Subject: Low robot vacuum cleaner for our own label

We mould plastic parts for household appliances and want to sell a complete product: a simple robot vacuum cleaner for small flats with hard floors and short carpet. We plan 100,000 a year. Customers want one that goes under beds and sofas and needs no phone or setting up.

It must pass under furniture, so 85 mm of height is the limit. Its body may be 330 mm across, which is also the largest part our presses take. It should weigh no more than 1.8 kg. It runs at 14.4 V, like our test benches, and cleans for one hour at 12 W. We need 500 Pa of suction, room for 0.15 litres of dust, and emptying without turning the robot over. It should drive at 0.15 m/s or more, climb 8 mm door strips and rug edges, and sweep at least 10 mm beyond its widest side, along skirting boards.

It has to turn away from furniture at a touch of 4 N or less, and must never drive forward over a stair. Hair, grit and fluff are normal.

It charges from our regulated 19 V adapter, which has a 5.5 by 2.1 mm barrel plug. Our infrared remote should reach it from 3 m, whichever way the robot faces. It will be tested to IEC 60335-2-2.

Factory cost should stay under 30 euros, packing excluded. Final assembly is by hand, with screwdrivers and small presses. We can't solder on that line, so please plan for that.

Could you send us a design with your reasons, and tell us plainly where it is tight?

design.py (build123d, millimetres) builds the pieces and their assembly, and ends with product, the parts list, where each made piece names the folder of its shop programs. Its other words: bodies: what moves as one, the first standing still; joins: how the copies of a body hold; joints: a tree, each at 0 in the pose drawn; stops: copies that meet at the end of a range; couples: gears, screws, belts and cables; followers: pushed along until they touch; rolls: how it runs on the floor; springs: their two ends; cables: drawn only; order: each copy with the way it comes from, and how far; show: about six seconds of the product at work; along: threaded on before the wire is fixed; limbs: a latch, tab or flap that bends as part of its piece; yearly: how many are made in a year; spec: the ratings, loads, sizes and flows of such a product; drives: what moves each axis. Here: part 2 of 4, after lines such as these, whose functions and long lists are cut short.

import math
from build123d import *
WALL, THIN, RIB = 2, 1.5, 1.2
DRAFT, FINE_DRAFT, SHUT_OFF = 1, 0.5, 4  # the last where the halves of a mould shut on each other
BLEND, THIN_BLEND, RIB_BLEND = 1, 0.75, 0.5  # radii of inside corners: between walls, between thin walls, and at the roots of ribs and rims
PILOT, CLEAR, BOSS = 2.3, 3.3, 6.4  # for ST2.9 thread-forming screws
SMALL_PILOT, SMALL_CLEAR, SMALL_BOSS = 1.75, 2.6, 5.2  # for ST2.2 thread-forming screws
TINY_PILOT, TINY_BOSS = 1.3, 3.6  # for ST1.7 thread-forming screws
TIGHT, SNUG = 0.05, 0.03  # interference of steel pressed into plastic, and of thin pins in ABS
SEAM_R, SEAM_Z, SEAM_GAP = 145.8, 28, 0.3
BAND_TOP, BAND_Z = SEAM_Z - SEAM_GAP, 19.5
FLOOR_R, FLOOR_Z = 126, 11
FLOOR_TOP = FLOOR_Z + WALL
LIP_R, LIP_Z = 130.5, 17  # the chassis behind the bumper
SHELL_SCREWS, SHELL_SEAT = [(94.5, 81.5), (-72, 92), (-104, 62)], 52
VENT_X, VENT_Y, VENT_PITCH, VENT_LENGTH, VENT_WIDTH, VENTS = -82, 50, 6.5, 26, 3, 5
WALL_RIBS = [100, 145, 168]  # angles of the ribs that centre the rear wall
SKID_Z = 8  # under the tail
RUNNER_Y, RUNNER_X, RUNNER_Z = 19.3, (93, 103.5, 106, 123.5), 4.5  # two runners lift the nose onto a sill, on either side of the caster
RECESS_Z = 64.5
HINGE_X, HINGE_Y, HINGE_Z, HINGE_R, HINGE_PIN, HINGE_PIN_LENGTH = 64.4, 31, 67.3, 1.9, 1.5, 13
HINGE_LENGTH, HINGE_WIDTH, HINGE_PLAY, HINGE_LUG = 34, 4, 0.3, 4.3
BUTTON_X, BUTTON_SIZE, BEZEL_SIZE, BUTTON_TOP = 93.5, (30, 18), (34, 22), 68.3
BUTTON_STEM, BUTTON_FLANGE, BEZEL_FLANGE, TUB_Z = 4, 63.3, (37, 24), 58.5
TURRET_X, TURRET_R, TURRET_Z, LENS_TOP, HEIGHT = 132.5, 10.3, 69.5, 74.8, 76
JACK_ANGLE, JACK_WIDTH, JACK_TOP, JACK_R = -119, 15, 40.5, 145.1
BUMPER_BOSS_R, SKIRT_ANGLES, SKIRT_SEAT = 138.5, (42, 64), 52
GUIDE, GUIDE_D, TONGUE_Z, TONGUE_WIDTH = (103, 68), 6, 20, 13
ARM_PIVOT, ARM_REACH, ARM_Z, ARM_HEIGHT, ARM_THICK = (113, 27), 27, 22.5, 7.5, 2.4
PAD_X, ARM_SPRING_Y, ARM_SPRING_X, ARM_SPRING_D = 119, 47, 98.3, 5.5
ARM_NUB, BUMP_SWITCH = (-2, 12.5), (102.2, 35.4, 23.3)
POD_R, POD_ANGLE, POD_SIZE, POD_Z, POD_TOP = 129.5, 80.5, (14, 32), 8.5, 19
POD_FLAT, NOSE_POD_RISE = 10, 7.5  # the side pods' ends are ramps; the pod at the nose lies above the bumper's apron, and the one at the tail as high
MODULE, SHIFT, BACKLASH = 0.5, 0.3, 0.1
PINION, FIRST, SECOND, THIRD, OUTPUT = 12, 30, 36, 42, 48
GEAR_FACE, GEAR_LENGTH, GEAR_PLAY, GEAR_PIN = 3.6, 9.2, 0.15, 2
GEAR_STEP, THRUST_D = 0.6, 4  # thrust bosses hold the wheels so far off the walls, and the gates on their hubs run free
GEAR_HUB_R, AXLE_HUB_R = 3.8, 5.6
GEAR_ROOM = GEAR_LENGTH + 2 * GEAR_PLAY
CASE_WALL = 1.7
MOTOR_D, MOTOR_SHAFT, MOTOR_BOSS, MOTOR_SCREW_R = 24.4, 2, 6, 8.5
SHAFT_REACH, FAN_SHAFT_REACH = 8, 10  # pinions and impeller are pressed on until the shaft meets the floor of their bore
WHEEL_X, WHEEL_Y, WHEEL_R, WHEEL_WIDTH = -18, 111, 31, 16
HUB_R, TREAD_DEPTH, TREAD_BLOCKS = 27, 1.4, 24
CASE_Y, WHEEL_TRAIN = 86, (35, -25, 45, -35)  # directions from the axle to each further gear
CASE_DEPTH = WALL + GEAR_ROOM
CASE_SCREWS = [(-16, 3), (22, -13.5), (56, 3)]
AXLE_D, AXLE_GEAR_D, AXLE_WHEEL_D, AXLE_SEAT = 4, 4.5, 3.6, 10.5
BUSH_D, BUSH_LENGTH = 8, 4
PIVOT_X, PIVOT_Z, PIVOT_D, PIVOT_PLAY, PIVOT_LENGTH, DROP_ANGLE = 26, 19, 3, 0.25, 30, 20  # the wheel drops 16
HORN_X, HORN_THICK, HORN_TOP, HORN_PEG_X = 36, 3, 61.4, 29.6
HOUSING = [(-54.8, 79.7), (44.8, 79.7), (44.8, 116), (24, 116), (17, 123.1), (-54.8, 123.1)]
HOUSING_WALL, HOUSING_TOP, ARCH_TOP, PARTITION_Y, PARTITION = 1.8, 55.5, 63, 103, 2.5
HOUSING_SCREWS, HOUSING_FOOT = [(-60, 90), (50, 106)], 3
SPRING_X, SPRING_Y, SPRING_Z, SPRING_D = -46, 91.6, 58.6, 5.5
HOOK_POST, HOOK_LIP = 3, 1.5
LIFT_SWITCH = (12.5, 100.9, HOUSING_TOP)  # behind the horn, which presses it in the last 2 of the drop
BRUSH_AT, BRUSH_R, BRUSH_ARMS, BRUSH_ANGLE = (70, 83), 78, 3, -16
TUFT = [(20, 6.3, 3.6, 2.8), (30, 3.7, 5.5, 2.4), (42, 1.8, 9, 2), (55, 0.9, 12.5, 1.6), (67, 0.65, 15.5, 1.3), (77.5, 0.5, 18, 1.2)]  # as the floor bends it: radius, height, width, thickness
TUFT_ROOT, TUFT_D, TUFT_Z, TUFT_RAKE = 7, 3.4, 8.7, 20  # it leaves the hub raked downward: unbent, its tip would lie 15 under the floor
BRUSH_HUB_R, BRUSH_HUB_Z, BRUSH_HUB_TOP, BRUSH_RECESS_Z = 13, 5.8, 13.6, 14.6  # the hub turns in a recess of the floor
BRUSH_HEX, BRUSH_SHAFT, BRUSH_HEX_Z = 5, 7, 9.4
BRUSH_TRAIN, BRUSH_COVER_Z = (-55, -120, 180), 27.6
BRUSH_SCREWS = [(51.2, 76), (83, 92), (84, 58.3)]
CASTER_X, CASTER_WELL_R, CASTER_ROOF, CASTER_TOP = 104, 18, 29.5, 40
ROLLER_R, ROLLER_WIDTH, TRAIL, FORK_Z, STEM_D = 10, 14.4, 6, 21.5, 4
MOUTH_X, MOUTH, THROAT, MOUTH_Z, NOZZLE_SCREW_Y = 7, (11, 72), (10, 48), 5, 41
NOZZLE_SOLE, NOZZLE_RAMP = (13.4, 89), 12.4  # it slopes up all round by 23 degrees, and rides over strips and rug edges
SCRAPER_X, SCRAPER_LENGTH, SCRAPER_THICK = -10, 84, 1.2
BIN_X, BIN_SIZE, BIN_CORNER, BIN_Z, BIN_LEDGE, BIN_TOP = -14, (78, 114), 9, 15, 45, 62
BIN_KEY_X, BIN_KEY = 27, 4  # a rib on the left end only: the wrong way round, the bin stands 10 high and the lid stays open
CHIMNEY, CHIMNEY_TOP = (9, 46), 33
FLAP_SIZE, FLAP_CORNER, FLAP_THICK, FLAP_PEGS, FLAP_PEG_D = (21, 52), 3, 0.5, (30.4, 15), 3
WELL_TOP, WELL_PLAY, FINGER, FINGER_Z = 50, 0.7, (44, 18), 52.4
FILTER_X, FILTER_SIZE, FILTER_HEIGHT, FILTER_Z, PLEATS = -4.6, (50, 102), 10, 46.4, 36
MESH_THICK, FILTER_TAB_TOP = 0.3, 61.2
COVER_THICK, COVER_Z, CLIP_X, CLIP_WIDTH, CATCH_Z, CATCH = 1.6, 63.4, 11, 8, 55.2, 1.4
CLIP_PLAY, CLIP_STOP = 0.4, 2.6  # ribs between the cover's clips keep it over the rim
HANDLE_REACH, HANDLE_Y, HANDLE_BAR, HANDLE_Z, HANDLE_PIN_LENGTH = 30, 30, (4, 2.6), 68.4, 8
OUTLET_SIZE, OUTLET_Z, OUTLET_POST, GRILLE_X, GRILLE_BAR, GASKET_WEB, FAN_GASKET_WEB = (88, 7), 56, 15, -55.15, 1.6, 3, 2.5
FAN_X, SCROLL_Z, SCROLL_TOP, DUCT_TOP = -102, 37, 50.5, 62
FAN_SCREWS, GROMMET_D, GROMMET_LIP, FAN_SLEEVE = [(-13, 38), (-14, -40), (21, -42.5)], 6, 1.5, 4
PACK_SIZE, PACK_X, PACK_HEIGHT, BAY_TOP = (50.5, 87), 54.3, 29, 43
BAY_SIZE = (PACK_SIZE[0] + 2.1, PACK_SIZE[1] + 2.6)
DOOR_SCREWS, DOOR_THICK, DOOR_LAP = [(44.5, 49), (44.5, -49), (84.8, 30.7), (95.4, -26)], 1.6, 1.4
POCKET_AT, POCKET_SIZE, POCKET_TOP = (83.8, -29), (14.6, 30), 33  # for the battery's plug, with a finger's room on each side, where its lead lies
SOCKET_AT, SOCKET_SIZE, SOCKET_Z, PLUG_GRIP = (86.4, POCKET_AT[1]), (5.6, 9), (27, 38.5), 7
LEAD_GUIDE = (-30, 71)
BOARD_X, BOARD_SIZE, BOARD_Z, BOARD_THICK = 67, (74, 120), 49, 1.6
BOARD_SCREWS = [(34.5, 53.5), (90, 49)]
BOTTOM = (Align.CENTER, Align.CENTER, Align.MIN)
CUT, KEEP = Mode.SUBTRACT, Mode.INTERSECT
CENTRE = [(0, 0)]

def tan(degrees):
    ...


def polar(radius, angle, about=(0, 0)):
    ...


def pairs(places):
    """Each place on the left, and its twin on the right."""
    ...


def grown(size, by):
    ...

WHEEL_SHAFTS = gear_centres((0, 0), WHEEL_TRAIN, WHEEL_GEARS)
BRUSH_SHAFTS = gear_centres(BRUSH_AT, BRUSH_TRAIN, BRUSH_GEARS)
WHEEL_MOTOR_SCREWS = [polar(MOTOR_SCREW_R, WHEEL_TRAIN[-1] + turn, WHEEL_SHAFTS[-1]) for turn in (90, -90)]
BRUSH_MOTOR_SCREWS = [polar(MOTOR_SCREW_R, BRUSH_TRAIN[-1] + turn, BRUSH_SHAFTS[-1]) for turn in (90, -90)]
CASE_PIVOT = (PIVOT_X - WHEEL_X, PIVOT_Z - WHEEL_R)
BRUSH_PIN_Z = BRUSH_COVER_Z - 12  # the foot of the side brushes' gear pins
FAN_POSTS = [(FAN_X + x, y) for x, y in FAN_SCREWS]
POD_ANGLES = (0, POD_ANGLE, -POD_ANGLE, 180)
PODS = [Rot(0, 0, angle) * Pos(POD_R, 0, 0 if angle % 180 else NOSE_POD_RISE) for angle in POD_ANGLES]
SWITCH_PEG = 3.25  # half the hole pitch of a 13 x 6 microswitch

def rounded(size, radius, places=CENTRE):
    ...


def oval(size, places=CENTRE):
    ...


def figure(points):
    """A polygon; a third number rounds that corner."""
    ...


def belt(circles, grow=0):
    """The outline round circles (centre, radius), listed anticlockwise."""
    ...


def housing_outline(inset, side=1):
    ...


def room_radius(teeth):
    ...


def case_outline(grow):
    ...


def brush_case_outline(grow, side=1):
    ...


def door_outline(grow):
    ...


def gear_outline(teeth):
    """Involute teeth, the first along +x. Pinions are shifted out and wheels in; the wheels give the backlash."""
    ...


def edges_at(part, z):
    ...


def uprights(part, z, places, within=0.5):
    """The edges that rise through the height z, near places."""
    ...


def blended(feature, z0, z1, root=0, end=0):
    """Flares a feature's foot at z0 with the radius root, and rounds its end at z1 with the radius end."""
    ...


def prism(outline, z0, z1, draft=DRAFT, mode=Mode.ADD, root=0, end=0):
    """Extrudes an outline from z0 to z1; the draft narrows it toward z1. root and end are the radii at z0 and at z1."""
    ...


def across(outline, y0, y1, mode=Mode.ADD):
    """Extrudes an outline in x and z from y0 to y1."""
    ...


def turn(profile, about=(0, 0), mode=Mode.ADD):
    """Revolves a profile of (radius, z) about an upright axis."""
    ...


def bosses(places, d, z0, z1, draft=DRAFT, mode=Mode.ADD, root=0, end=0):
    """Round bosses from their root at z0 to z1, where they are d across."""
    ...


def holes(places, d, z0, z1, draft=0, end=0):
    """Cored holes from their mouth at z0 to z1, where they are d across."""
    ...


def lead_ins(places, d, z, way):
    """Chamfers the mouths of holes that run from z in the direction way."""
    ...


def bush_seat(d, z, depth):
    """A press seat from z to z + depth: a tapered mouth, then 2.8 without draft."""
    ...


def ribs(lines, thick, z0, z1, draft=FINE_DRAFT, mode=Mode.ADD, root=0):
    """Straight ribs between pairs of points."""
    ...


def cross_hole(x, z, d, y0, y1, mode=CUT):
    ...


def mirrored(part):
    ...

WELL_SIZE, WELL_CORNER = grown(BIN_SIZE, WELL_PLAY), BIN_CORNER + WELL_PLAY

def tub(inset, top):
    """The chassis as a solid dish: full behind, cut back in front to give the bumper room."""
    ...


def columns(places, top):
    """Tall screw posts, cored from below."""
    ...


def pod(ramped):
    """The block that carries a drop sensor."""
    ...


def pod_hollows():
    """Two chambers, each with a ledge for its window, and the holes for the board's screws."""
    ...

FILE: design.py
def wells():
    """Bin well, battery bay with its plug's pocket, and caster well, as one block that is hollowed afterwards."""
    bay = (BAY_SIZE[0] + 4 * WALL, BAY_SIZE[1] + 2 * WALL)
    with BuildPart() as block:
        prism(rounded(grown(WELL_SIZE, 1.9), WELL_CORNER + 1.9, [(BIN_X, 0)]), FLOOR_TOP, WELL_TOP, FINE_DRAFT)
        prism(rounded(bay, 4.5, [(PACK_X - WALL, 0)]), FLOOR_TOP, BAY_TOP + WALL, FINE_DRAFT, end=WALL + BLEND)
        fillet(edges_at(block, BAY_TOP + WALL).sort_by(Axis.X)[0], BLEND)
        # two forks keep the leads beside the well
        ribs([((x, math.copysign(WELL_SIZE[1] / 2, y)), (x, y + math.copysign(5.5, y))) for x, y in pairs([LEAD_GUIDE])], RIB + 0.5, FLOOR_TOP, WELL_TOP - 1)
        fillet(uprights(block, BAY_TOP, pairs([(LEAD_GUIDE[0], WELL_SIZE[1] / 2 + WALL)]), WALL), BLEND)
        prism(rounded((4, 7), 0, pairs([LEAD_GUIDE])), WELL_TOP - 1, WELL_TOP - 13, DRAFT, CUT)
        add(blended(block.part, FLOOR_TOP, WELL_TOP, BLEND), mode=Mode.REPLACE)
        prism(rounded(grown(POCKET_SIZE, 1.9), 5.4, [POCKET_AT]), FLOOR_TOP, POCKET_TOP + WALL, FINE_DRAFT)
        bosses([(CASTER_X, 0)], 2 * (CASTER_WELL_R + WALL), FLOOR_TOP, CASTER_ROOF + WALL, root=BLEND, end=WALL + BLEND)
    return block.part


def make_chassis():
    well, bay, caster, mouth = [(BIN_X, 0)], [(PACK_X, 0)], [(CASTER_X, 0)], [(MOUTH_X, 0)]
    pin_z = BRUSH_COVER_Z - GEAR_ROOM
    with BuildPart() as chassis:
        add(tub(0, BAND_TOP))
        add(tub(WALL, BAND_TOP + 1), mode=CUT)
        with BuildPart():  # ribs that centre the rear wall and cradle the jack
            ribs([(polar(LIP_R, side * angle), polar(SEAM_R - WALL - 0.3, side * angle)) for angle in WALL_RIBS for side in (1, -1)], RIB + 0.4, FLOOR_Z, SEAM_Z + 3)
            ribs([(polar(LIP_R, side * angle), polar(SEAM_R - 1, side * angle)) for angle in WALL_RIBS for side in (1, -1)], RIB + 0.2, FLOOR_Z, BAND_TOP - 1)
            for places, top in ((pairs([(JACK_R - 7.9, 6.4)]), JACK_TOP - 3), ([(JACK_R - 7.9, 0)], SEAM_Z)):
                prism(Rot(0, 0, JACK_ANGLE) * rounded((9, 1.9), 0, places), FLOOR_Z, top, FINE_DRAFT)
            add(tub(WALL / 2, SKIRT_SEAT), mode=KEEP)
        # skid that keeps the tail off the floor
        turn([(0, SKID_Z), (13, SKID_Z, 4), (23, FLOOR_Z), (23, FLOOR_TOP), (0, FLOOR_TOP)], (FAN_X, 0))
        turn([(0, SKID_Z + WALL), (12.7, SKID_Z + WALL, 3), (22.5, FLOOR_TOP), (0, FLOOR_TOP)], (FAN_X, 0), CUT)
        for y in (RUNNER_Y, -RUNNER_Y):  # runners
            with BuildPart():
                ribs([((RUNNER_X[0], y), (RUNNER_X[-1], y))], WALL, FLOOR_Z, RUNNER_Z - 1, DRAFT)
                across(figure([(RUNNER_X[0], FLOOR_Z), (RUNNER_X[1], RUNNER_Z, 2), (RUNNER_X[2], RUNNER_Z, 2), (RUNNER_X[3], FLOOR_Z)]), y - WALL, y + WALL, KEEP)
        # battery bay, bin well and caster well
        prism(door_outline(WALL), FLOOR_TOP, FLOOR_TOP + DOOR_THICK, 0)
        add(wells())
        bosses(DOOR_SCREWS, SMALL_BOSS, FLOOR_TOP, FLOOR_TOP + 7)
        bosses(caster, STEM_D + 4, CASTER_ROOF + WALL, CASTER_TOP, root=BLEND)
        ribs([((PACK_X + BAY_SIZE[0] / 2 + 1, 0), (CASTER_X - 3, 0))], RIB + 0.6, FLOOR_TOP, CASTER_TOP - 2)
        bosses(pairs([(PACK_X + BAY_SIZE[0] / 2 - 3, 6)]), 3, BAY_TOP + WALL, BOARD_Z)  # they prop the board beside the button
        prism(rounded(WELL_SIZE, WELL_CORNER, well), WELL_TOP, FLOOR_TOP, FINE_DRAFT, CUT, end=BLEND)
        prism(rounded((8, OUTLET_SIZE[0] + 10), 0, [(GRILLE_X, 0)]), WELL_TOP, WELL_TOP - 1, 0, CUT)
        ribs([((BIN_X + x - 8, y), (BIN_X + x + 8, y)) for x, y in pairs([(-22, 44), (2, 44)])], RIB + 0.2, FLOOR_TOP, BIN_Z, 0)
        for side in (1, -1):
            # curb of the wheel well, with the saddles of the pivot pin
            for end in (FLOOR_Z, PIVOT_Z):
                prism(housing_outline(0, side), FLOOR_TOP, end, FINE_DRAFT)
            with BuildPart():  # its root is blended inside the dish only
                prism(housing_outline(0, side), FLOOR_TOP, PIVOT_Z, FINE_DRAFT, root=BLEND)
                add(tub(WALL / 2, BAND_TOP), mode=KEEP)
            prism(housing_outline(HOUSING_WALL, side), PIVOT_Z, FLOOR_TOP, FINE_DRAFT, CUT, end=BLEND)
            with BuildPart(mode=CUT):
                prism(housing_outline(HOUSING_WALL + 0.2, side), FLOOR_Z, FLOOR_TOP + BLEND, 0)
                prism(rounded((4 * WHEEL_R, 2 * SEAM_R), 0, [(WHEEL_X + 2 - WHEEL_R, 0)]), FLOOR_Z, FLOOR_TOP + BLEND, 0, KEEP)
            ribs([((PIVOT_X - 9, side * PARTITION_Y), (HOUSING[1][0] - 1, side * PARTITION_Y))], 2.2, FLOOR_TOP, PIVOT_Z, root=RIB_BLEND)
            ribs([((PIVOT_X - 4, side * (CASE_Y - 1.2)), (PIVOT_X + 4, side * (CASE_Y - 1.2)))], WALL, FLOOR_TOP, PIVOT_Z + 3, root=RIB_BLEND)
            cross_hole(PIVOT_X, PIVOT_Z, PIVOT_D + PIVOT_PLAY, side * (PARTITION_Y - 2), side * (CASE_Y + PIVOT_LENGTH + 0.5))
            # gear room of the side brush
            prism(brush_case_outline(CASE_WALL + 0.1, side), FLOOR_TOP, BRUSH_COVER_Z, FINE_DRAFT, root=BLEND)
            prism(brush_case_outline(0.1, side), BRUSH_COVER_Z, FLOOR_TOP, FINE_DRAFT, CUT, end=BLEND)
        bosses(pairs(HOUSING_SCREWS), BOSS, FLOOR_TOP, PIVOT_Z, root=RIB_BLEND)
        bosses(pairs(BRUSH_SCREWS), SMALL_BOSS, FLOOR_TOP, BRUSH_COVER_Z, FINE_DRAFT)
        bosses(pairs(BRUSH_SHAFTS[:1]), 2 * BRUSH_HUB_R + 5.4, FLOOR_TOP, BRUSH_RECESS_Z + 1.8)
        bosses(pairs(BRUSH_SHAFTS[:1]), BRUSH_SHAFT + 3.6, FLOOR_TOP, pin_z)
        bosses(pairs(BRUSH_SHAFTS[1:-1]), GEAR_PIN + 3, FLOOR_TOP, pin_z, root=RIB_BLEND)
        thrust_bosses(pairs(BRUSH_SHAFTS[1:2]), pin_z, 1)
        # four drop sensor pods
        for pod_x in (POD_R, -POD_R):  # those at the nose and the tail look down through hoods
            with BuildPart():
                prism(Pos(pod_x, 0) * oval(grown(POD_SIZE, 0.1)), FLOOR_Z, POD_Z + NOSE_POD_RISE)
                add(tub(WALL / 2, BAND_TOP), mode=KEEP)
            prism(Pos(pod_x, 0) * oval(grown(POD_SIZE, -1.7)), FLOOR_Z - 1, POD_Z + NOSE_POD_RISE, mode=CUT)
        add([place * pod(angle % 180 > 0) for place, angle in zip(PODS, POD_ANGLES)])
        add([place * pod_hollows() for place in PODS], mode=CUT)
        # guide posts of the bumper, pivots and spring cradles of its arms, seats of its switches
        for places, seat, top in ((pairs([GUIDE]), TONGUE_Z, TONGUE_Z + WALL + 0.3), (pairs([ARM_PIVOT]), ARM_Z, ARM_Z + ARM_HEIGHT + 0.3)):
            bosses(places, GUIDE_D + 2, FLOOR_TOP, seat - 0.05, root=RIB_BLEND)
            bosses(places, GUIDE_D - 0.1, seat - 0.05, top, FINE_DRAFT)
            holes(places, PILOT, top, FLOOR_TOP - 0.5)
        spring_z = ARM_Z + ARM_HEIGHT / 2
        ribs([((ARM_SPRING_X - 0.9, y - 4.5), (ARM_SPRING_X - 0.9, y + 4.5)) for y in (ARM_SPRING_Y, -ARM_SPRING_Y)], 2, FLOOR_TOP, spring_z + 3.5, root=RIB_BLEND)
        ribs([((ARM_SPRING_X - 1, y), (ARM_SPRING_X + 6, y)) for _, y in pairs([(0, ARM_SPRING_Y - 3.75), (0, ARM_SPRING_Y + 3.75)])], 1.4, FLOOR_TOP, spring_z + 2)
        ribs([((ARM_SPRING_X - 1, y), (ARM_SPRING_X + 6, y)) for y in (ARM_SPRING_Y, -ARM_SPRING_Y)], 1.4, FLOOR_TOP, spring_z - ARM_SPRING_D / 2 - 0.15)
        x, y, z = BUMP_SWITCH
        pegs, screws = pairs([(x, y - SWITCH_PEG)]), pairs([(x, y + SWITCH_PEG)])
        bosses(pegs + screws, TINY_BOSS, FLOOR_TOP, z, root=RIB_BLEND)
        bosses(pegs, 1.85, z, z + 4, FINE_DRAFT)
        holes(screws, TINY_PILOT, z, z - 5)
        # posts for board and fan, and wells for the screws of the top shell
        columns(pairs(BOARD_SCREWS), BOARD_Z)
        columns(FAN_POSTS, SCROLL_Z - GROMMET_LIP)
        bosses(pairs(SHELL_SCREWS[:1]), BOSS + 3.2, FLOOR_TOP, SHELL_SEAT + THIN)  # the front ones stand in the lip
        bosses(pairs(SHELL_SCREWS[1:]), BOSS + 3.2, FLOOR_TOP, SHELL_SEAT + THIN, root=BLEND)
        holes(pairs(SHELL_SCREWS), BOSS, FLOOR_Z, SHELL_SEAT - WALL, DRAFT)
        holes(pairs(SHELL_SCREWS), BOSS - 0.1, SHELL_SEAT + THIN, SHELL_SEAT, 5)
        holes(pairs(SHELL_SCREWS), CLEAR, SHELL_SEAT, SHELL_SEAT - WALL)
        # hollows from below, and holes
        prism(rounded(BAY_SIZE, 2.5, bay), FLOOR_Z, BAY_TOP, FINE_DRAFT, CUT, end=BLEND)
        prism(door_outline(0.2), FLOOR_Z, FLOOR_Z + DOOR_THICK, 0, CUT)
        prism(rounded(POCKET_SIZE, 3.5, [POCKET_AT]), FLOOR_Z, POCKET_TOP, FINE_DRAFT, CUT, end=BLEND)
        prism(rounded(grown(SOCKET_SIZE, 0.1), 0, [SOCKET_AT]), POCKET_TOP, POCKET_TOP + WALL, 0, CUT)
        holes(caster, 2 * CASTER_WELL_R, FLOOR_Z, CASTER_ROOF, DRAFT, BLEND)
        holes(caster, STEM_D + 0.15, CASTER_ROOF, CASTER_TOP)
        holes(DOOR_SCREWS, SMALL_PILOT, FLOOR_Z, FLOOR_TOP + 5.8)
        holes(pairs(HOUSING_SCREWS), PILOT, PIVOT_Z, FLOOR_Z + 1)
        holes(pairs(BRUSH_SCREWS), SMALL_PILOT, BRUSH_COVER_Z, BRUSH_COVER_Z - 10)
        holes(pairs(BRUSH_SHAFTS[:1]), 2 * BRUSH_HUB_R + 1.6, FLOOR_Z, BRUSH_RECESS_Z, DRAFT, THIN_BLEND)
        holes(pairs(BRUSH_SHAFTS[:1]), BRUSH_SHAFT + 0.2, FLOOR_Z, pin_z)
        holes(pairs(BRUSH_SHAFTS[1:-1]), GEAR_PIN - SNUG, pin_z + GEAR_STEP, BRUSH_PIN_Z)
        holes(pairs([(MOUTH_X, NOZZLE_SCREW_Y)]), SMALL_CLEAR, FLOOR_Z, FLOOR_TOP)
        prism(rounded(THROAT, 4, mouth), FLOOR_Z, FLOOR_TOP, 0, CUT)
        prism(oval((VENT_LENGTH, VENT_WIDTH), pairs([(VENT_X + k, VENT_Y + k * VENT_PITCH) for k in range(VENTS)])), FLOOR_Z, FLOOR_TOP, 0, CUT)
    return chassis.part


# Side brushes


TUFT_SEAT = Pos(BRUSH_HUB_R, 0, TUFT_Z) * Rot(0, 90 + TUFT_RAKE, 0)  # where a tuft leaves the hub; z runs along it


def make_bristle_tuft():
    """A fan of straight nylon filaments along +x, which the floor bends up; they are drawn as one solid."""
    strands = 7
    sections = [(Plane(TUFT_SEAT * Pos(0, 0, 2) * Rot(0, 0, 90)), 2.6, 2.6), *[(Plane.YZ.offset(radius).shift_origin((radius, 0, z)), width, thick) for radius, z, width, thick in TUFT]]
    with BuildPart() as tuft:
        for plane, width, thick in sections:
            with BuildSketch(plane):
                steps = [(width * (k / (2 * strands) - 0.5), thick / 2 * (1 if k % 2 else 0.85) * (1 - 0.5 * (k / strands - 1) ** 2)) for k in range(2 * strands + 1)]
                Polygon(*[(y, -high) for y, high in steps], *steps[::-1], align=None)
        loft()
        with Locations(TUFT_SEAT * Pos(0, 0, TUFT_ROOT - BRUSH_HUB_R)):  # fused root
            Cylinder(TUFT_D / 2, BRUSH_HUB_R - TUFT_ROOT + 2, align=BOTTOM)
    return tuft.part


def make_brush_hub():
    """A dish with three raked sleeves moulded round the tufts, and a hexagon socket."""
    rim = [(0, BRUSH_HUB_Z), (BRUSH_HUB_R - 5, BRUSH_HUB_Z, 3), (BRUSH_HUB_R, TUFT_Z), (BRUSH_HUB_R - 0.1, BRUSH_HUB_TOP), (0, BRUSH_HUB_TOP)]
    arms = [Rot(0, 0, 360 * k / BRUSH_ARMS) * TUFT_SEAT * Pos(0, 0, TUFT_ROOT - BRUSH_HUB_R) for k in range(BRUSH_ARMS)]
    length = BRUSH_HUB_R - TUFT_ROOT + 1.2
    with BuildPart() as hub:
        turn(rim)
        with BuildPart(mode=CUT):  # cored between the sleeves
            turn([(4.6, BRUSH_HUB_TOP), (4.7, BRUSH_HUB_Z + 1.8), (BRUSH_HUB_R - 5.4, BRUSH_HUB_Z + 1.8), (BRUSH_HUB_R - 1.7, TUFT_Z + 1), (BRUSH_HUB_R - 1.6, BRUSH_HUB_TOP)])
            ribs([((0, 0), polar(BRUSH_HUB_R, 360 * k / BRUSH_ARMS)) for k in range(BRUSH_ARMS)], TUFT_D + 2.4, BRUSH_HUB_Z, BRUSH_HUB_TOP, mode=CUT)
        with BuildPart():
            with Locations(*arms):
                Cylinder(TUFT_D / 2 + 1, length, align=BOTTOM)
            turn([(0, 0), (BRUSH_HUB_R - 0.5, 0), (BRUSH_HUB_R - 0.2, TUFT_Z), (BRUSH_HUB_R - 0.3, BRUSH_HUB_TOP), (0, BRUSH_HUB_TOP)], mode=KEEP)
        with Locations(*arms):
            Cylinder(TUFT_D / 2, length, align=BOTTOM, mode=CUT)
        with BuildSketch() as socket:
            RegularPolygon(BRUSH_HEX / 2 + 0.08, 6, major_radius=False)
        prism(socket.sketch, BRUSH_HUB_TOP, BRUSH_HEX_Z, FINE_DRAFT, CUT)
        holes(CENTRE, 4.8, BRUSH_HUB_Z, BRUSH_HEX_Z - RIB)
        holes(CENTRE, SMALL_CLEAR, BRUSH_HEX_Z - RIB, BRUSH_HEX_Z)
    return hub.part


# Gears, each on z = 0 with a tooth on +x


def gear_wheel(teeth, z, lower_hub_r, upper_hub_r):
    """A toothed rim from z up, with a web cored from both sides."""
    prism(gear_outline(teeth), z, z + GEAR_FACE, 0)
    rim_r = MODULE * teeth / 2 - 2.2
    for hub_r, face, floor in ((lower_hub_r, z, z + 1), (upper_hub_r, z + GEAR_FACE, z + GEAR_FACE - 1)):
        turn([(hub_r, face), (hub_r + 0.1, floor), (rim_r - 0.1, floor), (rim_r, face)], mode=CUT)


def thrust_bosses(places, z, way):
    bosses(places, THRUST_D, z, z + way * GEAR_STEP)


def compound_gear(teeth):
    """The wheel's hub runs on a thrust boss, which stands on z = 0."""
    with BuildPart() as gear:
        gear_wheel(teeth, GEAR_STEP, GEAR_HUB_R, GEAR_HUB_R)
        prism(gear_outline(PINION), GEAR_STEP + GEAR_FACE, GEAR_LENGTH - 0.2, 0)
        bosses(CENTRE, 4.2, GEAR_STEP, GEAR_LENGTH, 0)
        holes(CENTRE, GEAR_PIN + 0.12, GEAR_STEP, GEAR_LENGTH)
    return gear.part


def make_first_gear():
    return compound_gear(FIRST)


def make_second_gear():
    return compound_gear(SECOND)


def make_third_gear():
    return compound_gear(THIRD)


def make_motor_pinion():
    seat = SHAFT_REACH - WALL - GEAR_STEP
    with BuildPart() as pinion:
        prism(gear_outline(PINION), 0, GEAR_FACE + 0.8, 0)
        bosses(CENTRE, 4.2, GEAR_FACE + 0.8, seat + 1)
        holes(CENTRE, MOTOR_SHAFT - TIGHT, 0, seat)
        lead_ins(CENTRE, MOTOR_SHAFT - TIGHT, 0, 1)
    return pinion.part


def make_axle_gear():
    """Runs between the two bushes; the outer one stands proud of the cover, as its thrust boss."""
    top = GEAR_LENGTH - GEAR_STEP
    with BuildPart() as gear:
        gear_wheel(OUTPUT, top - GEAR_FACE, 4.2, AXLE_HUB_R)
        bosses(CENTRE, 7.2, top - GEAR_FACE, 0)
        for end in (0, top):
            holes(CENTRE, AXLE_GEAR_D - 0.1, end, GEAR_LENGTH / 2, 0.6)
        lead_ins(CENTRE, AXLE_GEAR_D - 0.1, 0, 1)
    return gear.part


def make_brush_gear():
    """The output gear of a side brush, with its journals and the hexagon that drives the hub; z = 0 is the floor."""
    top = BRUSH_COVER_Z - GEAR_PLAY
    wheel_z = top - GEAR_STEP - GEAR_FACE
    with BuildPart() as gear:
        gear_wheel(OUTPUT, wheel_z, 4.6, 4.6)
        bosses(CENTRE, BRUSH_SHAFT + 1.8, top, top - GEAR_LENGTH, FINE_DRAFT)
        bosses(CENTRE, BRUSH_SHAFT - 0.1, top - GEAR_LENGTH, BRUSH_HUB_TOP, FINE_DRAFT)
        bosses(CENTRE, BRUSH_SHAFT, top, BRUSH_COVER_Z + WALL, 0)
        with BuildSketch() as hexagon:
            RegularPolygon(BRUSH_HEX / 2, 6, major_radius=False)
        prism(hexagon.sketch, BRUSH_HUB_TOP, BRUSH_HEX_Z + 0.1, FINE_DRAFT)
        holes(CENTRE, SMALL_PILOT, BRUSH_HEX_Z, BRUSH_HEX_Z + 7.4)
        holes(CENTRE, 4.4, BRUSH_COVER_Z + WALL, top - GEAR_LENGTH + 0.5, DRAFT)
    return gear.part


def make_left_brush_cover():
    """Carries the motor and the upper ends of the gear pins."""
    with BuildPart() as cover:
        with BuildSketch():
            add(brush_case_outline(CASE_WALL))
            with Locations(*BRUSH_SCREWS):
                Circle(SMALL_BOSS / 2 + 0.6)
        extrude(amount=WALL)
        holes(BRUSH_SCREWS, SMALL_CLEAR, 0, WALL)
        holes(BRUSH_SHAFTS[:1], BRUSH_SHAFT + 0.2, 0, WALL)
        bosses(BRUSH_SHAFTS[1:2], GEAR_PIN + 2.6, WALL, WALL + 1.4)  # it stops one pin, and the motor the other
        thrust_bosses(BRUSH_SHAFTS[2:3], 0, -1)
        holes(BRUSH_SHAFTS[1:-1], GEAR_PIN + 0.08, -GEAR_STEP, WALL + 0.3)
        holes(BRUSH_SHAFTS[-1:], MOTOR_BOSS + 0.1, 0, WALL)
        holes(BRUSH_MOTOR_SCREWS, 2.4, 0, WALL)
    return cover.part


def make_right_brush_cover():
    return mirrored(make_left_brush_cover())


FELT = (2 * BRUSH_HUB_R - 2, BRUSH_SHAFT + 0.2, BRUSH_RECESS_Z - BRUSH_HUB_TOP)  # outside, inside, thickness


def make_felt_washer():
    """Keeps hair from the brush's shaft."""
    return ring(*FELT)


# Swing arms and wheels, with the axle on z, which points outward from the motor's seat


def make_right_gear_case():
    horn_x, peg = HORN_X - WHEEL_X - HORN_THICK / 2, (HORN_PEG_X - WHEEL_X, SPRING_Z - WHEEL_R)
    x, y = CASE_PIVOT
    with BuildPart() as case:
        prism(case_outline(CASE_WALL), CASE_DEPTH, 0)
        bosses(CASE_SCREWS, SMALL_BOSS - 0.4, CASE_DEPTH, 0)
        bosses([CASE_PIVOT], PIVOT_D + 3.4, CASE_DEPTH, 0)
        ribs([((CASE_SCREWS[1][0], -10), CASE_SCREWS[1]), ((x - 1.5, y), (x - 9, -7)), ((x + 1.5, y), (x + 5.5, -3.5))], 1.9, CASE_DEPTH, 0, DRAFT)
        ribs([((horn_x, 10), (horn_x, HORN_TOP - 0.7 - WHEEL_R))], HORN_THICK, CASE_DEPTH, 0)  # the horn
        prism(oval((7, 3.2), [(peg[0] + 1.9, peg[1])]), 3, 0, 0)
        bosses([peg], 2.4, 3, CASE_DEPTH - 3.5)  # takes the spring's hook
        bosses(CENTRE, BUSH_D + 3.4, 0, WALL - BUSH_LENGTH - 1)
        prism(case_outline(0), CASE_DEPTH, WALL, mode=CUT, end=RIB_BLEND)
        thrust_bosses(WHEEL_SHAFTS[1::2], WALL, 1)
        bush_seat(BUSH_D, WALL, -BUSH_LENGTH)
        holes(CENTRE, AXLE_D - 1, WALL - BUSH_LENGTH, WALL - BUSH_LENGTH - 1)  # for the anvil that backs the axle up while its wheel is pressed on
        bosses(WHEEL_SHAFTS[1:3], GEAR_PIN + 2.6, 0, -1.2)  # they stop two pins, and the motor the third
        holes(WHEEL_SHAFTS[1:-1], GEAR_PIN - SNUG, WALL + GEAR_STEP, 0)
        holes(WHEEL_SHAFTS[-1:], MOTOR_BOSS + 0.1, 0, WALL)
        holes(WHEEL_MOTOR_SCREWS, 2.4, 0, WALL)
        holes(CASE_SCREWS, SMALL_PILOT, CASE_DEPTH, CASE_DEPTH - 5.5)
        holes(CASE_SCREWS, SMALL_PILOT, 0, CASE_DEPTH - 7, DRAFT)
        holes([CASE_PIVOT], PIVOT_D - SNUG, 0, CASE_DEPTH)
        for end, land in ((0, 3), (CASE_DEPTH, CASE_DEPTH - 3)):
            holes([CASE_PIVOT], PIVOT_D - SNUG, end, land, DRAFT)
    return case.part


def make_left_gear_case():
    return mirrored(make_right_gear_case())


def make_right_case_cover():
    (x, y), seat = CASE_PIVOT, BUSH_LENGTH - GEAR_STEP
    with BuildPart() as cover:
        with BuildSketch():
            add(case_outline(CASE_WALL))
            add(figure([(x - 10, -7), (x - 2, y - 2.5), (x + 3, y - 1.5), (x + 7, -3)]))
            with Locations(*CASE_SCREWS, CASE_PIVOT):
                Circle(PIVOT_D / 2 + 1.9)
        extrude(amount=WALL)
        bosses(CENTRE, BUSH_D + 3.4, WALL, seat + 1)
        thrust_bosses(WHEEL_SHAFTS[2:3], 0, -1)
        bosses(WHEEL_SHAFTS[1:-1], GEAR_PIN + 2.6, WALL, WALL + 1.8)
        bosses([CASE_PIVOT], PIVOT_D + 3, WALL, PARTITION_Y - 1.4 - CASE_Y - CASE_DEPTH)
        bush_seat(BUSH_D, 0, seat)
        holes(CENTRE, AXLE_D + 0.8, seat, seat + 1)
        holes(WHEEL_SHAFTS[1:-1], GEAR_PIN + 0.08, -GEAR_STEP, WALL + 0.8)
        holes(CASE_SCREWS, SMALL_CLEAR, 0, WALL)
        holes([CASE_PIVOT], PIVOT_D + 0.2, 0, 3 * WALL)
    return cover.part


def make_left_case_cover():
    return mirrored(make_right_case_cover())


HUB_Z = WHEEL_Y - WHEEL_WIDTH / 2 - CASE_Y
AXLE_GEAR_SEAT, AXLE_WHEEL_SEAT = (WALL + 0.7, CASE_DEPTH - GEAR_STEP - 0.7), (HUB_Z, HUB_Z + AXLE_SEAT)
AXLE_PROFILE = [(0, WALL - BUSH_LENGTH + 0.4), (AXLE_D / 2 - 0.3, WALL - BUSH_LENGTH + 0.4), (AXLE_D / 2 - 0.03, WALL - BUSH_LENGTH + 0.7), (AXLE_D / 2 - 0.03, AXLE_GEAR_SEAT[0] - 0.4),
                (AXLE_GEAR_D / 2, AXLE_GEAR_SEAT[0]), (AXLE_GEAR_D / 2, AXLE_GEAR_SEAT[1]), (AXLE_D / 2 - 0.03, AXLE_GEAR_SEAT[1] + 0.4), (AXLE_D / 2 - 0.03, HUB_Z - 0.3),
                (AXLE_WHEEL_D / 2, HUB_Z), (AXLE_WHEEL_D / 2, AXLE_WHEEL_SEAT[1] - 0.5), (AXLE_WHEEL_D / 2 - 0.3, AXLE_WHEEL_SEAT[1]), (0, AXLE_WHEEL_SEAT[1])]


def make_axle():
    """Knurled under the gear and under the wheel; the knurls are drawn smooth."""
    with BuildPart() as axle:
        turn(AXLE_PROFILE)
    return axle.part


def hub_rim():
    """The rim's outside from edge to edge, with the ridge that keys the tyre."""
    half = WHEEL_WIDTH / 2
    return [(HUB_R - 0.15, -half), (HUB_R, -1.5), (HUB_R + 0.8, -1), (HUB_R + 0.8, 1), (HUB_R, 1.5), (HUB_R - 0.15, half)]


def make_wheel_hub():
    half, inside = WHEEL_WIDTH / 2, HUB_R - 1.7
    with BuildPart() as hub:
        turn([*hub_rim(), (inside + 0.1, half), (inside, 1, 0.8), (3.7, 1, 0.8), (3.6, half - 3), (0, half - 3), (0, -half), (3.55, -half), (3.7, -1, 0.8), (inside, -1, 0.8), (inside + 0.1, -half)])
        for z in (half - 3.5, 3.5 - half):
            ribs([(polar(3.3, 60 * k), polar(inside + 0.5, 60 * k)) for k in range(6)], RIB + 0.1, 0, z)
        holes(CENTRE, AXLE_WHEEL_D - TIGHT, -half, AXLE_SEAT - half)  # the axle stops on its floor
        lead_ins(CENTRE, AXLE_WHEEL_D - TIGHT, -half, 1)
    return hub.part


def make_tyre():
    half, base, pitch = WHEEL_WIDTH / 2, WHEEL_R - TREAD_DEPTH, 360 / TREAD_BLOCKS
    with BuildPart() as tyre:
        turn([*hub_rim(), (WHEEL_R - 0.2, half, 0.8), (WHEEL_R, 0), (WHEEL_R - 0.2, -half, 0.8)])
        for side, start in ((1, pitch / 2), (-1, 0)):  # two rows of blocks, set half a pitch apart
            with BuildSketch() as gaps:
                with PolarLocations(base + 2, TREAD_BLOCKS, start):
                    Rectangle(4, 3.4)
            prism(gaps.sketch, side * half, side * 0.6, mode=CUT)
    return tyre.part


DROP_STOP_X = PIVOT_X + (HORN_X - HORN_THICK - PIVOT_X) / math.cos(math.radians(DROP_ANGLE)) - (HOUSING_TOP - PIVOT_Z) * tan(DROP_ANGLE)


CASE_CROWN = (WHEEL_X + WHEEL_SHAFTS[1][0], WHEEL_R + WHEEL_SHAFTS[1][1] + room_radius(THIRD) + CASE_WALL)


def motor_notch():
    """The wheel motor stands out through it, and swings in it."""
    middle, half, top = WHEEL_X + WHEEL_SHAFTS[-1][0] - 3, MOTOR_D / 2 + 4, WHEEL_R + WHEEL_SHAFTS[-1][1] + MOTOR_D / 2 + 1
    return figure([(middle - half - 1.5, PIVOT_Z), (middle + half + 1.5, PIVOT_Z), (middle + half, top, 10), (middle - half, top, 10)])


def housing_body(inset):
    """A hood over the gear case, arched over the wheel. With an inset it is the room inside, which leaves the partition standing."""
    roof, end_y, front = HOUSING_TOP - inset, WHEEL_Y - WHEEL_WIDTH / 2 - 3.3 + inset, HOUSING[1][0] - inset
    with BuildPart() as body:
        prism(rounded((2 * SEAM_R, 2 * SEAM_R), 0), PIVOT_Z - 1, roof, 0)
        with Locations(Location((WHEEL_X, end_y, WHEEL_R), (-90 - DRAFT, 0, 0))):
            Cylinder(WHEEL_R + 4.3 - inset, 2 * WHEEL_WIDTH, align=BOTTOM)
        fillet(body.edges().filter_by(GeomType.CIRCLE).filter_by_position(Axis.Y, end_y - 1, end_y + 1), BLEND if inset else WALL)
        fillet(edges_at(body, roof).filter_by(lambda edge: edge.length < SEAM_R and end_y - 1 < edge.center().Y < HOUSING[-1][1]), BLEND)
        prism(housing_outline(inset), PIVOT_Z, HEIGHT, 0.7, KEEP)
        if inset:
            prism(oval((2 * (front - PIVOT_X + 9), PARTITION), [(front, PARTITION_Y)]), roof, PIVOT_Z, FINE_DRAFT, CUT)
            fillet(uprights(body, WHEEL_R, [(front, PARTITION_Y)], PARTITION), BLEND)
        fillet(edges_at(body, roof).sort_by(Axis.Y)[0], BLEND + HOUSING_WALL - inset)  # it runs on all round the roof
        split(bisect_by=Plane.XY.offset(ARCH_TOP), keep=Keep.BOTTOM)
    return body.part

def wheel_window():
    """The tyre's crown stands in it. It narrows upward, so that the core forms it and shuts flat on the cavity."""
    with BuildPart() as window:
        prism(rounded((28, WHEEL_WIDTH + 2.2), 1, [(WHEEL_X, WHEEL_Y + 0.2)]), HOUSING_TOP, ARCH_TOP, FINE_DRAFT)
    return window.part


def hook_wedge():
    """The sides of the spring's hook, and of the window that frees it, lean alike."""
    with BuildPart() as wedge:
        prism(rounded((8, 3.5), 0, [(SPRING_X - 1, SPRING_Y)]), HOUSING_TOP - HOUSING_WALL, HORN_TOP, SHUT_OFF)
    return wedge.part


def hook_window():
    with BuildPart() as window:
        add(hook_wedge())
        with Locations((SPRING_X - HOOK_POST / 2, SPRING_Y, HORN_TOP - HOOK_LIP)):
            Box(10, 10, 10, align=(Align.MAX, Align.CENTER, Align.MAX), mode=KEEP)
    return window.part


def make_left_wheel_housing():
    """Shuts the wheel well and the saddles of the pivot pin; a pad under its roof bears the gear case, and the end of its slot stops the dropped arm's horn."""
    under = HOUSING_TOP - HOUSING_WALL
    x, y, _ = LIFT_SWITCH
    with BuildPart() as housing:
        add(housing_body(0))
        ribs([((foot_x, foot_y), (foot_x - math.copysign(7, foot_x), foot_y)) for foot_x, foot_y in HOUSING_SCREWS], 8, PIVOT_Z, PIVOT_Z + HOUSING_FOOT, 0)
        bosses(HOUSING_SCREWS, 8, PIVOT_Z, PIVOT_Z + HOUSING_FOOT, 0)
        for foot_x, foot_y in HOUSING_SCREWS:  # gussets
            way = math.copysign(1, foot_x)
            with BuildPart():
                ribs([((foot_x + way, edge), (foot_x - 6.5 * way, edge)) for edge in (foot_y - 3.8, foot_y + 3.8)], RIB + 0.2, PIVOT_Z, PIVOT_Z + 12)
                across(figure([(foot_x + way, PIVOT_Z), (foot_x + 0.9 * way, PIVOT_Z + HOUSING_FOOT), (foot_x - 7 * way, PIVOT_Z + 12), (foot_x - 7 * way, PIVOT_Z)]), foot_y - 6, foot_y + 6, KEEP)
        add(housing_body(HOUSING_WALL), mode=CUT)
        # the upper stop, and the ribs over it that prop the top shell when a foot is put on the robot
        crown_x, crown_z = CASE_CROWN
        prism(rounded((6, CASE_DEPTH + WALL), 0, [(crown_x, CASE_Y + (CASE_DEPTH + WALL) / 2)]), under, crown_z, 0)
        ribs([((crown_x + way * 2.4, HOUSING[0][1] + 3.8), (crown_x + way * 2.4, SPRING_Y - SPRING_D / 2 - 0.8)) for way in (1, -1)], WALL, HOUSING_TOP, RECESS_Z - WALL - 0.3, root=RIB_BLEND)
        cross_hole(PIVOT_X, PIVOT_Z, PIVOT_D + PIVOT_PLAY, PARTITION_Y - 2, CASE_Y + PIVOT_LENGTH + 0.5)
        holes(HOUSING_SCREWS, CLEAR, PIVOT_Z, PIVOT_Z + HOUSING_FOOT)
        add(wheel_window(), mode=CUT)
        across(motor_notch(), HOUSING[0][1] - 1, CASE_Y, CUT)
        prism(rounded((HORN_X + 0.8 - DROP_STOP_X, CASE_DEPTH + 1.2), 0, [((HORN_X + 0.8 + DROP_STOP_X) / 2, CASE_Y + CASE_DEPTH / 2)]), under, HOUSING_TOP, 0, CUT)
        prism(rounded((DROP_STOP_X - crown_x - 5, SPRING_Y + SPRING_D / 2 + 1 - CASE_Y), 0, [((DROP_STOP_X + crown_x + 5) / 2 + 0.5, (SPRING_Y + SPRING_D / 2 + CASE_Y) / 2)]), under, HOUSING_TOP, 0, CUT)
        # the lift switch stands on a peg and a screw, behind the slot
        bosses([(x, y - SWITCH_PEG)], 1.85, HOUSING_TOP, HOUSING_TOP + 4, FINE_DRAFT)
        bosses([(x, y + SWITCH_PEG)], TINY_BOSS, under, HOUSING_TOP - 4.5)
        holes([(x, y + SWITCH_PEG)], TINY_PILOT, HOUSING_TOP, HOUSING_TOP - 4.5)
        # the spring's hook, over the window that frees it
        with BuildPart():
            across(figure([(SPRING_X - 3.2, HOUSING_TOP), (SPRING_X + HOOK_POST / 2, HOUSING_TOP), (SPRING_X + HOOK_POST / 2 - 0.2, HORN_TOP, 1), (SPRING_X - 3.2, HORN_TOP)]), SPRING_Y - WALL, SPRING_Y + WALL)
            add(hook_wedge(), mode=KEEP)
        add(hook_window(), mode=CUT)
    return housing.part


def make_right_wheel_housing():
    return mirrored(make_left_wheel_housing())


# Springs (wire, outside diameter, active coils, free length, fitted length)

WHEEL_SPRING = (0.5, SPRING_D, 48, 36, HORN_PEG_X - SPRING_X)  # 4.2 N: it presses the wheel down with 3.8 N of its 5.8 N load, and with 2.3 N at full drop
BUMPER_SPRING = (0.4, ARM_SPRING_D, 8, 19, ARM_PIVOT[0] - ARM_THICK / 2 - ARM_SPRING_X)
BUTTON_SPRING = (0.45, 6, 4, 11.3, BUTTON_TOP - THIN - TUB_Z)  # with the switch, 3.5 N


def coil(wire, outer, coils, free, fitted):
    with BuildPart() as spring:
        bosses(CENTRE, outer, 0, fitted, 0)
        holes(CENTRE, outer - 2 * wire, 0, fitted)
    return spring.part


def make_wheel_spring():
    return coil(*WHEEL_SPRING)


def make_bumper_spring():
    return coil(*BUMPER_SPRING)


def make_button_spring():
    return coil(*BUTTON_SPRING)


# Caster

CHEEK_Y, CHEEK, CLIP_GROOVE = ROLLER_WIDTH / 2 + 0.3, 2.5, 3.2
STEM_KNURL, STEM_GROOVE = (FORK_Z, CASTER_ROOF - 0.5), (CASTER_TOP + 0.3, CASTER_TOP + 0.95)
STEM_PROFILE = [(0, FORK_Z - 1.3), (2.7, FORK_Z - 1.3), (3, FORK_Z - 1), (3, FORK_Z), (STEM_D / 2 + 0.1, FORK_Z), (STEM_D / 2 + 0.1, STEM_KNURL[1]), (STEM_D / 2 - 0.02, CASTER_ROOF - 0.2),
                (STEM_D / 2 - 0.02, CASTER_TOP + 2.2), (STEM_D / 2 - 0.3, CASTER_TOP + 2.5), (0, CASTER_TOP + 2.5)]


def make_caster_fork():
    with BuildPart() as fork:
        bosses(CENTRE, 2 * CASTER_WELL_R - 3, FORK_Z, FORK_Z + WALL, 0)
        bosses(CENTRE, STEM_D + 4, FORK_Z + WALL, CASTER_ROOF)
        ribs([(polar(3, angle), polar(13, angle)) for angle in (60, 140, 220, 300)], RIB + 0.2, FORK_Z + WALL, FORK_Z + 5)
        for side in (1, -1):
            with BuildPart():
                prism(rounded((25, CHEEK + 0.1), 0, [(0, side * (CHEEK_Y + CHEEK / 2))]), FORK_Z, ROLLER_R - 4, FINE_DRAFT)
                across(belt([((-TRAIL, ROLLER_R), 3.8), ((8, FORK_Z), 3), ((-9, FORK_Z), 3)]), -CASTER_WELL_R, CASTER_WELL_R, KEEP)
        holes(CENTRE, STEM_D + 0.2 - TIGHT, FORK_Z, CASTER_ROOF)
        cross_hole(-TRAIL, ROLLER_R, GEAR_PIN - TIGHT, -CASTER_WELL_R, CASTER_WELL_R)
    return fork.part


def make_caster_roller():
    half = ROLLER_WIDTH / 2
    with BuildPart() as roller:
        with BuildSketch(Plane.XZ):
            with BuildLine():
                ThreePointArc((ROLLER_R - 1.5, -half + 0.4), (ROLLER_R, 0), (ROLLER_R - 1.5, half - 0.4))
                Polyline((ROLLER_R - 1.5, half - 0.4), (7.3, half - 0.4), (7.1, 1), (2.8, 1), (2.6, half), (0, half), (0, -half), (2.6, -half), (2.8, -1), (7.1, -1), (7.3, -half + 0.4), (ROLLER_R - 1.5, -half + 0.4))
            make_face()
        revolve(axis=Axis.Z)
        holes(CENTRE, GEAR_PIN + 0.2, -half, half)
    return roller.part


def make_caster_stem():
    """Knurled in the fork; the knurl is drawn smooth."""
    with BuildPart() as stem:
        turn(STEM_PROFILE)
        turn([(CLIP_GROOVE / 2, STEM_GROOVE[0]), (STEM_D, STEM_GROOVE[0]), (STEM_D, STEM_GROOVE[1]), (CLIP_GROOVE / 2, STEM_GROOVE[1])], mode=CUT)  # for a DIN 6799 clip 3.2
    return stem.part


# Nozzle, bin and filter

NOZZLE_EDGE_Z, SCRAPER_HEAD = FLOOR_Z - 0.8, (3.2, 1.4)
SCRAPER_SECTION = [(-SCRAPER_THICK / 2, 0), (SCRAPER_THICK / 2, 0), (SCRAPER_THICK / 2, FLOOR_Z - SCRAPER_HEAD[1]), (SCRAPER_HEAD[0] / 2, FLOOR_Z - SCRAPER_HEAD[1]), (SCRAPER_HEAD[0] / 2, FLOOR_Z),
                   (-SCRAPER_HEAD[0] / 2, FLOOR_Z), (-SCRAPER_HEAD[0] / 2, FLOOR_Z - SCRAPER_HEAD[1]), (-SCRAPER_THICK / 2, FLOOR_Z - SCRAPER_HEAD[1])]
CHIMNEY_AT, FLAP_AT = [(MOUTH_X - BIN_X, 0)], (MOUTH_X - BIN_X + 3.5, 0)
OUTLET_Y, OUTLET_WIDTH = (OUTLET_SIZE[0] + OUTLET_POST) / 4, (OUTLET_SIZE[0] - OUTLET_POST) / 2  # one window on each side of the lid's latch
FILTER_TOP, HANDLE_FORK = FILTER_Z + THIN + FILTER_HEIGHT, HANDLE_BAR[0] / 2 + HINGE_PLAY
UPPER_BIN = grown(BIN_SIZE, -THIN - 0.3)  # the room inside, at the filter's ledge
CLIPS, CLIP_WINDOW = pairs([(x, BIN_SIZE[1] / 2 + CATCH + 0.2) for x in (CLIP_X, -CLIP_X)]), (CLIP_WIDTH + 1.4, 1.8)


def funnel(*levels, mode=Mode.ADD):
    """Lofts rounded rectangles (size, corner, z)."""
    loft([(Pos(0, 0, z) * rounded(size, corner)).face() for size, corner, z in levels], ruled=True, mode=mode)


def nozzle_hollow(inset):
    """The sled is cored from above, between the hood over its mouth and its ramps."""
    with BuildPart() as hollow:
        funnel((grown(NOZZLE_SOLE, -0.4), 4.6, MOUTH_Z + inset), (grown(NOZZLE_SOLE, NOZZLE_RAMP - 2.4 * inset), 5 + NOZZLE_RAMP - 2.4 * inset, FLOOR_Z - 0.7), (grown(NOZZLE_SOLE, NOZZLE_RAMP - 2.4 * inset + 0.1), 5.1 + NOZZLE_RAMP - 2.4 * inset, FLOOR_Z))
        funnel(((MOUTH[0] + 2 * inset, MOUTH[1] + 7), 6, MOUTH_Z), ((THROAT[0] + 2 * inset, THROAT[1] + 7), 5, FLOOR_Z), mode=CUT)
    return hollow.part


def make_nozzle():
    """A sled with the mouth in its sole."""
    screws, edge = pairs([(0, NOZZLE_SCREW_Y)]), grown(NOZZLE_SOLE, NOZZLE_RAMP)
    with BuildPart() as nozzle:
        funnel((NOZZLE_SOLE, 5, MOUTH_Z), (edge, 5 + NOZZLE_RAMP, NOZZLE_EDGE_Z), (grown(edge, 0.1), 5.1 + NOZZLE_RAMP, FLOOR_Z))
        with BuildPart(mode=CUT):
            add(nozzle_hollow(1.7))
            bosses(screws, SMALL_BOSS, MOUTH_Z, FLOOR_Z, mode=CUT)
            prism(rounded((10, SCRAPER_LENGTH + 4), 0, [(SCRAPER_X - 1.5, 0)]), MOUTH_Z, FLOOR_Z, mode=CUT)
        funnel((MOUTH, 4.5, MOUTH_Z), (grown(THROAT, 0.1), 4.1, FLOOR_Z - RIB), (THROAT, 4, FLOOR_Z), mode=CUT)
        holes(screws, SMALL_PILOT, FLOOR_Z, MOUTH_Z + 1)
        prism(rounded((SCRAPER_HEAD[0] + 0.6, SCRAPER_LENGTH + 0.6), 0, [(SCRAPER_X, 0)]), FLOOR_Z, FLOOR_Z - SCRAPER_HEAD[1] + 0.15, 0, CUT)
        prism(rounded((SCRAPER_THICK + 0.35, SCRAPER_LENGTH + 0.7), 0, [(SCRAPER_X, 0)]), MOUTH_Z, FLOOR_Z - 1, mode=CUT)
    return nozzle.part


def make_scraper():
    with BuildPart() as scraper:
        across(figure(SCRAPER_SECTION), -SCRAPER_LENGTH / 2, SCRAPER_LENGTH / 2)
    return scraper.part


def bin_body(inset):
    """The bin steps in under the filter's ledge."""
    step = BIN_LEDGE - THIN + inset
    with BuildPart() as body:
        prism(rounded(grown(BIN_SIZE, -inset), BIN_CORNER - inset), BIN_TOP, step)
        prism(rounded(grown(BIN_SIZE, -WALL - inset), BIN_CORNER - WALL - inset), step, BIN_Z + inset, end=0 if inset else THIN + THIN_BLEND)
        if not inset:  # a ramp, which leads it past the fan's gasket
            prism(rounded(grown(BIN_SIZE, -0.35), BIN_CORNER - 0.35), step, step - 3.2, 30)
    return body.part


def make_bin():
    pegs, web = pairs([FLAP_PEGS]), 3.5
    chimney_x, wall_x = MOUTH_X - BIN_X + CHIMNEY[0] / 2 + 1.8, BIN_SIZE[0] / 2 - WALL - THIN - 0.3
    stop_x = CLIP_X - CLIP_WIDTH / 2 - CLIP_PLAY - RIB / 2
    with BuildPart() as box:
        add(bin_body(0))
        prism(rounded((2 * CLIP_X + CLIP_WIDTH + 2, BIN_SIZE[1] + 2 * CATCH), 0), BIN_TOP, CATCH_Z, FINE_DRAFT)  # the cover's clips catch under it
        ribs([((x, -BIN_SIZE[1] / 2 - CLIP_STOP), (x, BIN_SIZE[1] / 2 + CLIP_STOP)) for x in (stop_x, -stop_x)], RIB, BIN_TOP, CATCH_Z)
        ribs([((BIN_KEY_X, BIN_SIZE[1] / 2 - 1), (BIN_KEY_X, BIN_SIZE[1] / 2 + BIN_KEY))], 1.8, BIN_TOP, CATCH_Z - 1)
        add(bin_body(THIN), mode=CUT)
        prism(rounded(grown(CHIMNEY, 1.8), 4.8, CHIMNEY_AT), BIN_Z + THIN, CHIMNEY_TOP)
        ribs([((chimney_x - 1, y), (wall_x + 0.8, y)) for _, y in pegs], web, BIN_Z + THIN, CHIMNEY_TOP)  # they tie it to the front wall, and carry the flap's pegs
        fillet(uprights(box, CHIMNEY_TOP - WALL, [(x, y + way * web / 2) for x in (chimney_x, wall_x) for _, y in pegs for way in (1, -1)]), BLEND)
        fillet(edges_at(box, BIN_Z + THIN), THIN_BLEND)
        bosses(pegs, FLAP_PEG_D - 0.2, CHIMNEY_TOP, CHIMNEY_TOP + WALL, 0)
        prism(rounded(grown(CHIMNEY, 0.3), 3.3, CHIMNEY_AT), BIN_Z, CHIMNEY_TOP, mode=CUT)
        with Locations(*[(x, y, OUTLET_Z) for x, y in pairs([(-BIN_SIZE[0] / 2, OUTLET_Y)])]):
            Box(4 * THIN, OUTLET_WIDTH, OUTLET_SIZE[1], mode=CUT)
    return box.part


def make_inlet_flap():
    """Lifts in the air stream, and keeps the dust in when the bin is out."""
    with BuildPart() as flap:
        prism(rounded(FLAP_SIZE, FLAP_CORNER, [FLAP_AT]), 0, FLAP_THICK, 0)
        holes(pairs([FLAP_PEGS]), FLAP_PEG_D, 0, FLAP_THICK)
    return flap.part


def make_filter_frame():
    """It is lifted by its tab. Upside down, the tab and the two horns stand on the bin's ledge, and the cover doesn't shut."""
    size, at = grown(UPPER_BIN, -0.15), [(FILTER_X, 0)]
    front, rear = FILTER_X + FILTER_SIZE[0] / 2 + 0.7, FILTER_X - FILTER_SIZE[0] / 2 - 0.7
    tabs, stays, reach = [(front, 0), *pairs([(rear, 46)])], pairs([(front, 36)]), size[0] / 2 - 1
    with BuildPart() as frame:
        prism(rounded(size, BIN_CORNER - WALL), 0, THIN, 0)
        with BuildPart() as walls:
            prism(rounded(grown(FILTER_SIZE, 1.4), 1.6, at), THIN, THIN + FILTER_HEIGHT, FINE_DRAFT)
            ribs([((x, y), (math.copysign(reach, x), y)) for x, y in tabs], THIN, THIN, FILTER_TAB_TOP - FILTER_Z)
            ribs([((x, y), (reach, y)) for x, y in stays], RIB, THIN, THIN + 4)
            fillet(uprights(walls, 2 * THIN, [(x + math.copysign(0.7, x), y + way * THIN / 2) for x, y in tabs + stays for way in (1, -1)]), BLEND)
            add(blended(walls.part, THIN, THIN + FILTER_HEIGHT, THIN_BLEND), mode=Mode.REPLACE)
        prism(rounded(grown(FILTER_SIZE, 0.2), 0.3, at), THIN + FILTER_HEIGHT, THIN, FINE_DRAFT, CUT)
        prism(rounded((FILTER_SIZE[0] - 3, FILTER_SIZE[1] / 3 - 3), 2, [(FILTER_X, k * (FILTER_SIZE[1] / 3 - 1)) for k in (-1, 0, 1)]), 0, THIN, 0, CUT)
    return frame.part


MESH = (FILTER_SIZE[0] + 4, FILTER_SIZE[1] + 0.6)


def make_filter_mesh():
    """Washable nylon gauze under the frame: it keeps hair and grit out of the pleats."""
    with BuildPart() as mesh:
        prism(rounded(MESH, 4), 0, MESH_THICK, 0)
    return mesh.part


def make_bin_cover():
    top = COVER_Z + COVER_THICK
    with BuildPart() as cover:
        prism(rounded(BIN_SIZE, BIN_CORNER), COVER_Z, top, 0)
        prism(rounded((FINGER[0] - 8, BIN_SIZE[1] + 16), 4), COVER_Z, top, 0)  # ears: bent up, they swing the clips out
        ribs([((5 - BIN_SIZE[0] / 2, y), (BIN_SIZE[0] / 2 - 5, y)) for y in (-41, -14, 14, 41)], RIB, COVER_Z, FILTER_TOP)  # they stiffen it, and press the filter frame on its gasket
        for side in (1, -1):  # a fork for each end of the handle; the pin stops in the inner lug
            with BuildPart():
                for way, thick in ((1, WALL), (-1, WALL + 0.9)):
                    prism(rounded((8, thick), 0, [(0, side * (HANDLE_Y + way * (HANDLE_FORK + thick / 2)))]), top, HANDLE_Z + 3, FINE_DRAFT)
                across(figure([(-4, top), (4, top), (2.2, HANDLE_Z + 2.3, 1.8), (-2.2, HANDLE_Z + 2.3, 1.8)]), -BIN_SIZE[1], BIN_SIZE[1], KEEP)
            cross_hole(0, HANDLE_Z, HINGE_PIN + 0.2, side * (HANDLE_Y - HANDLE_PIN_LENGTH / 2 - 0.3), side * BIN_SIZE[1] / 2)
        rests = pairs([(HANDLE_REACH / 2, HANDLE_Y), (-HANDLE_REACH / 2, HANDLE_Y)])  # folded either way, it lies a fingernail's height up
        prism(rounded((RIB, HANDLE_BAR[0]), 0, rests), top, HANDLE_Z - HANDLE_BAR[1] / 2)
        for x, y in CLIPS:
            out = math.copysign(1, y)
            clip = [(y + out * 0.4, COVER_Z), (y + out * (RIB + 0.4), COVER_Z), (y + out * (RIB - 0.1), CATCH_Z - 2.4), (y + out * 0.3, CATCH_Z - 2.4), (y - out * 0.8, CATCH_Z - 0.5), (y - out * 0.8, CATCH_Z - 0.05), (y - out * 0.08, CATCH_Z - 0.05)]
            extrude((Plane.YZ.offset(x) * figure(clip)).faces(), CLIP_WIDTH / 2, both=True)
            prism(rounded(CLIP_WINDOW, 0, [(x, y - out * 0.5)]), COVER_Z, top, 0, CUT)
    return cover.part


def make_bin_handle():
    """A bail that lies back on the cover, with its pins on y."""
    width, thick = HANDLE_BAR
    with BuildPart() as handle:
        with BuildSketch() as bail:
            RectangleRounded(2 * HANDLE_REACH + width, 2 * HANDLE_Y + width, 10)
            RectangleRounded(2 * HANDLE_REACH - width, 2 * HANDLE_Y - width, 10 - width, mode=CUT)
            Rectangle(2 * HANDLE_REACH, 3 * HANDLE_Y, align=(Align.MIN, Align.CENTER), mode=CUT)
        prism(bail.sketch, -thick / 2, thick / 2, 0)
        fillet(handle.edges().filter_by(Plane.XY).filter_by(lambda edge: edge.center().X < -1), 0.6)
        for y in (HANDLE_Y, -HANDLE_Y):
            cross_hole(0, 0, HINGE_PIN + 3, y - width / 2, y + width / 2, Mode.ADD)
            cross_hole(0, 0, HINGE_PIN - SNUG / 2, y - width / 2, y + width / 2)
            with Locations(Location((0, y + math.copysign(width / 2, y), 0), (math.copysign(90, y), 0, 0))):
                Cone(HINGE_PIN / 2 + 0.3, HINGE_PIN / 2 - 0.1, 0.4, align=BOTTOM, mode=CUT)
    return handle.part


# Die-cut foam (outside, corner, inside, corner, thickness)

COVER_GASKET = (BIN_SIZE, BIN_CORNER, grown(BIN_SIZE, -GASKET_WEB), BIN_CORNER - GASKET_WEB, 2)
FILTER_GASKET = (grown(UPPER_BIN, -0.15), BIN_CORNER - WALL, grown(UPPER_BIN, -0.15 - GASKET_WEB), BIN_CORNER - WALL - GASKET_WEB, 2)
INLET_GASKET = (grown(THROAT, 4), 8, THROAT, 4, 3)
FAN_GASKET = (grown(OUTLET_SIZE, FAN_GASKET_WEB), 3, OUTLET_SIZE, 1, 3)
BATTERY_PAD = ((30, 70), 3, None, 0, 2)
LID_PAD = ((16, 24), 3, None, 0, 8)  # it holds the bin down with 6 N, which is 3 N at the latch, and gives way when the latch is pushed
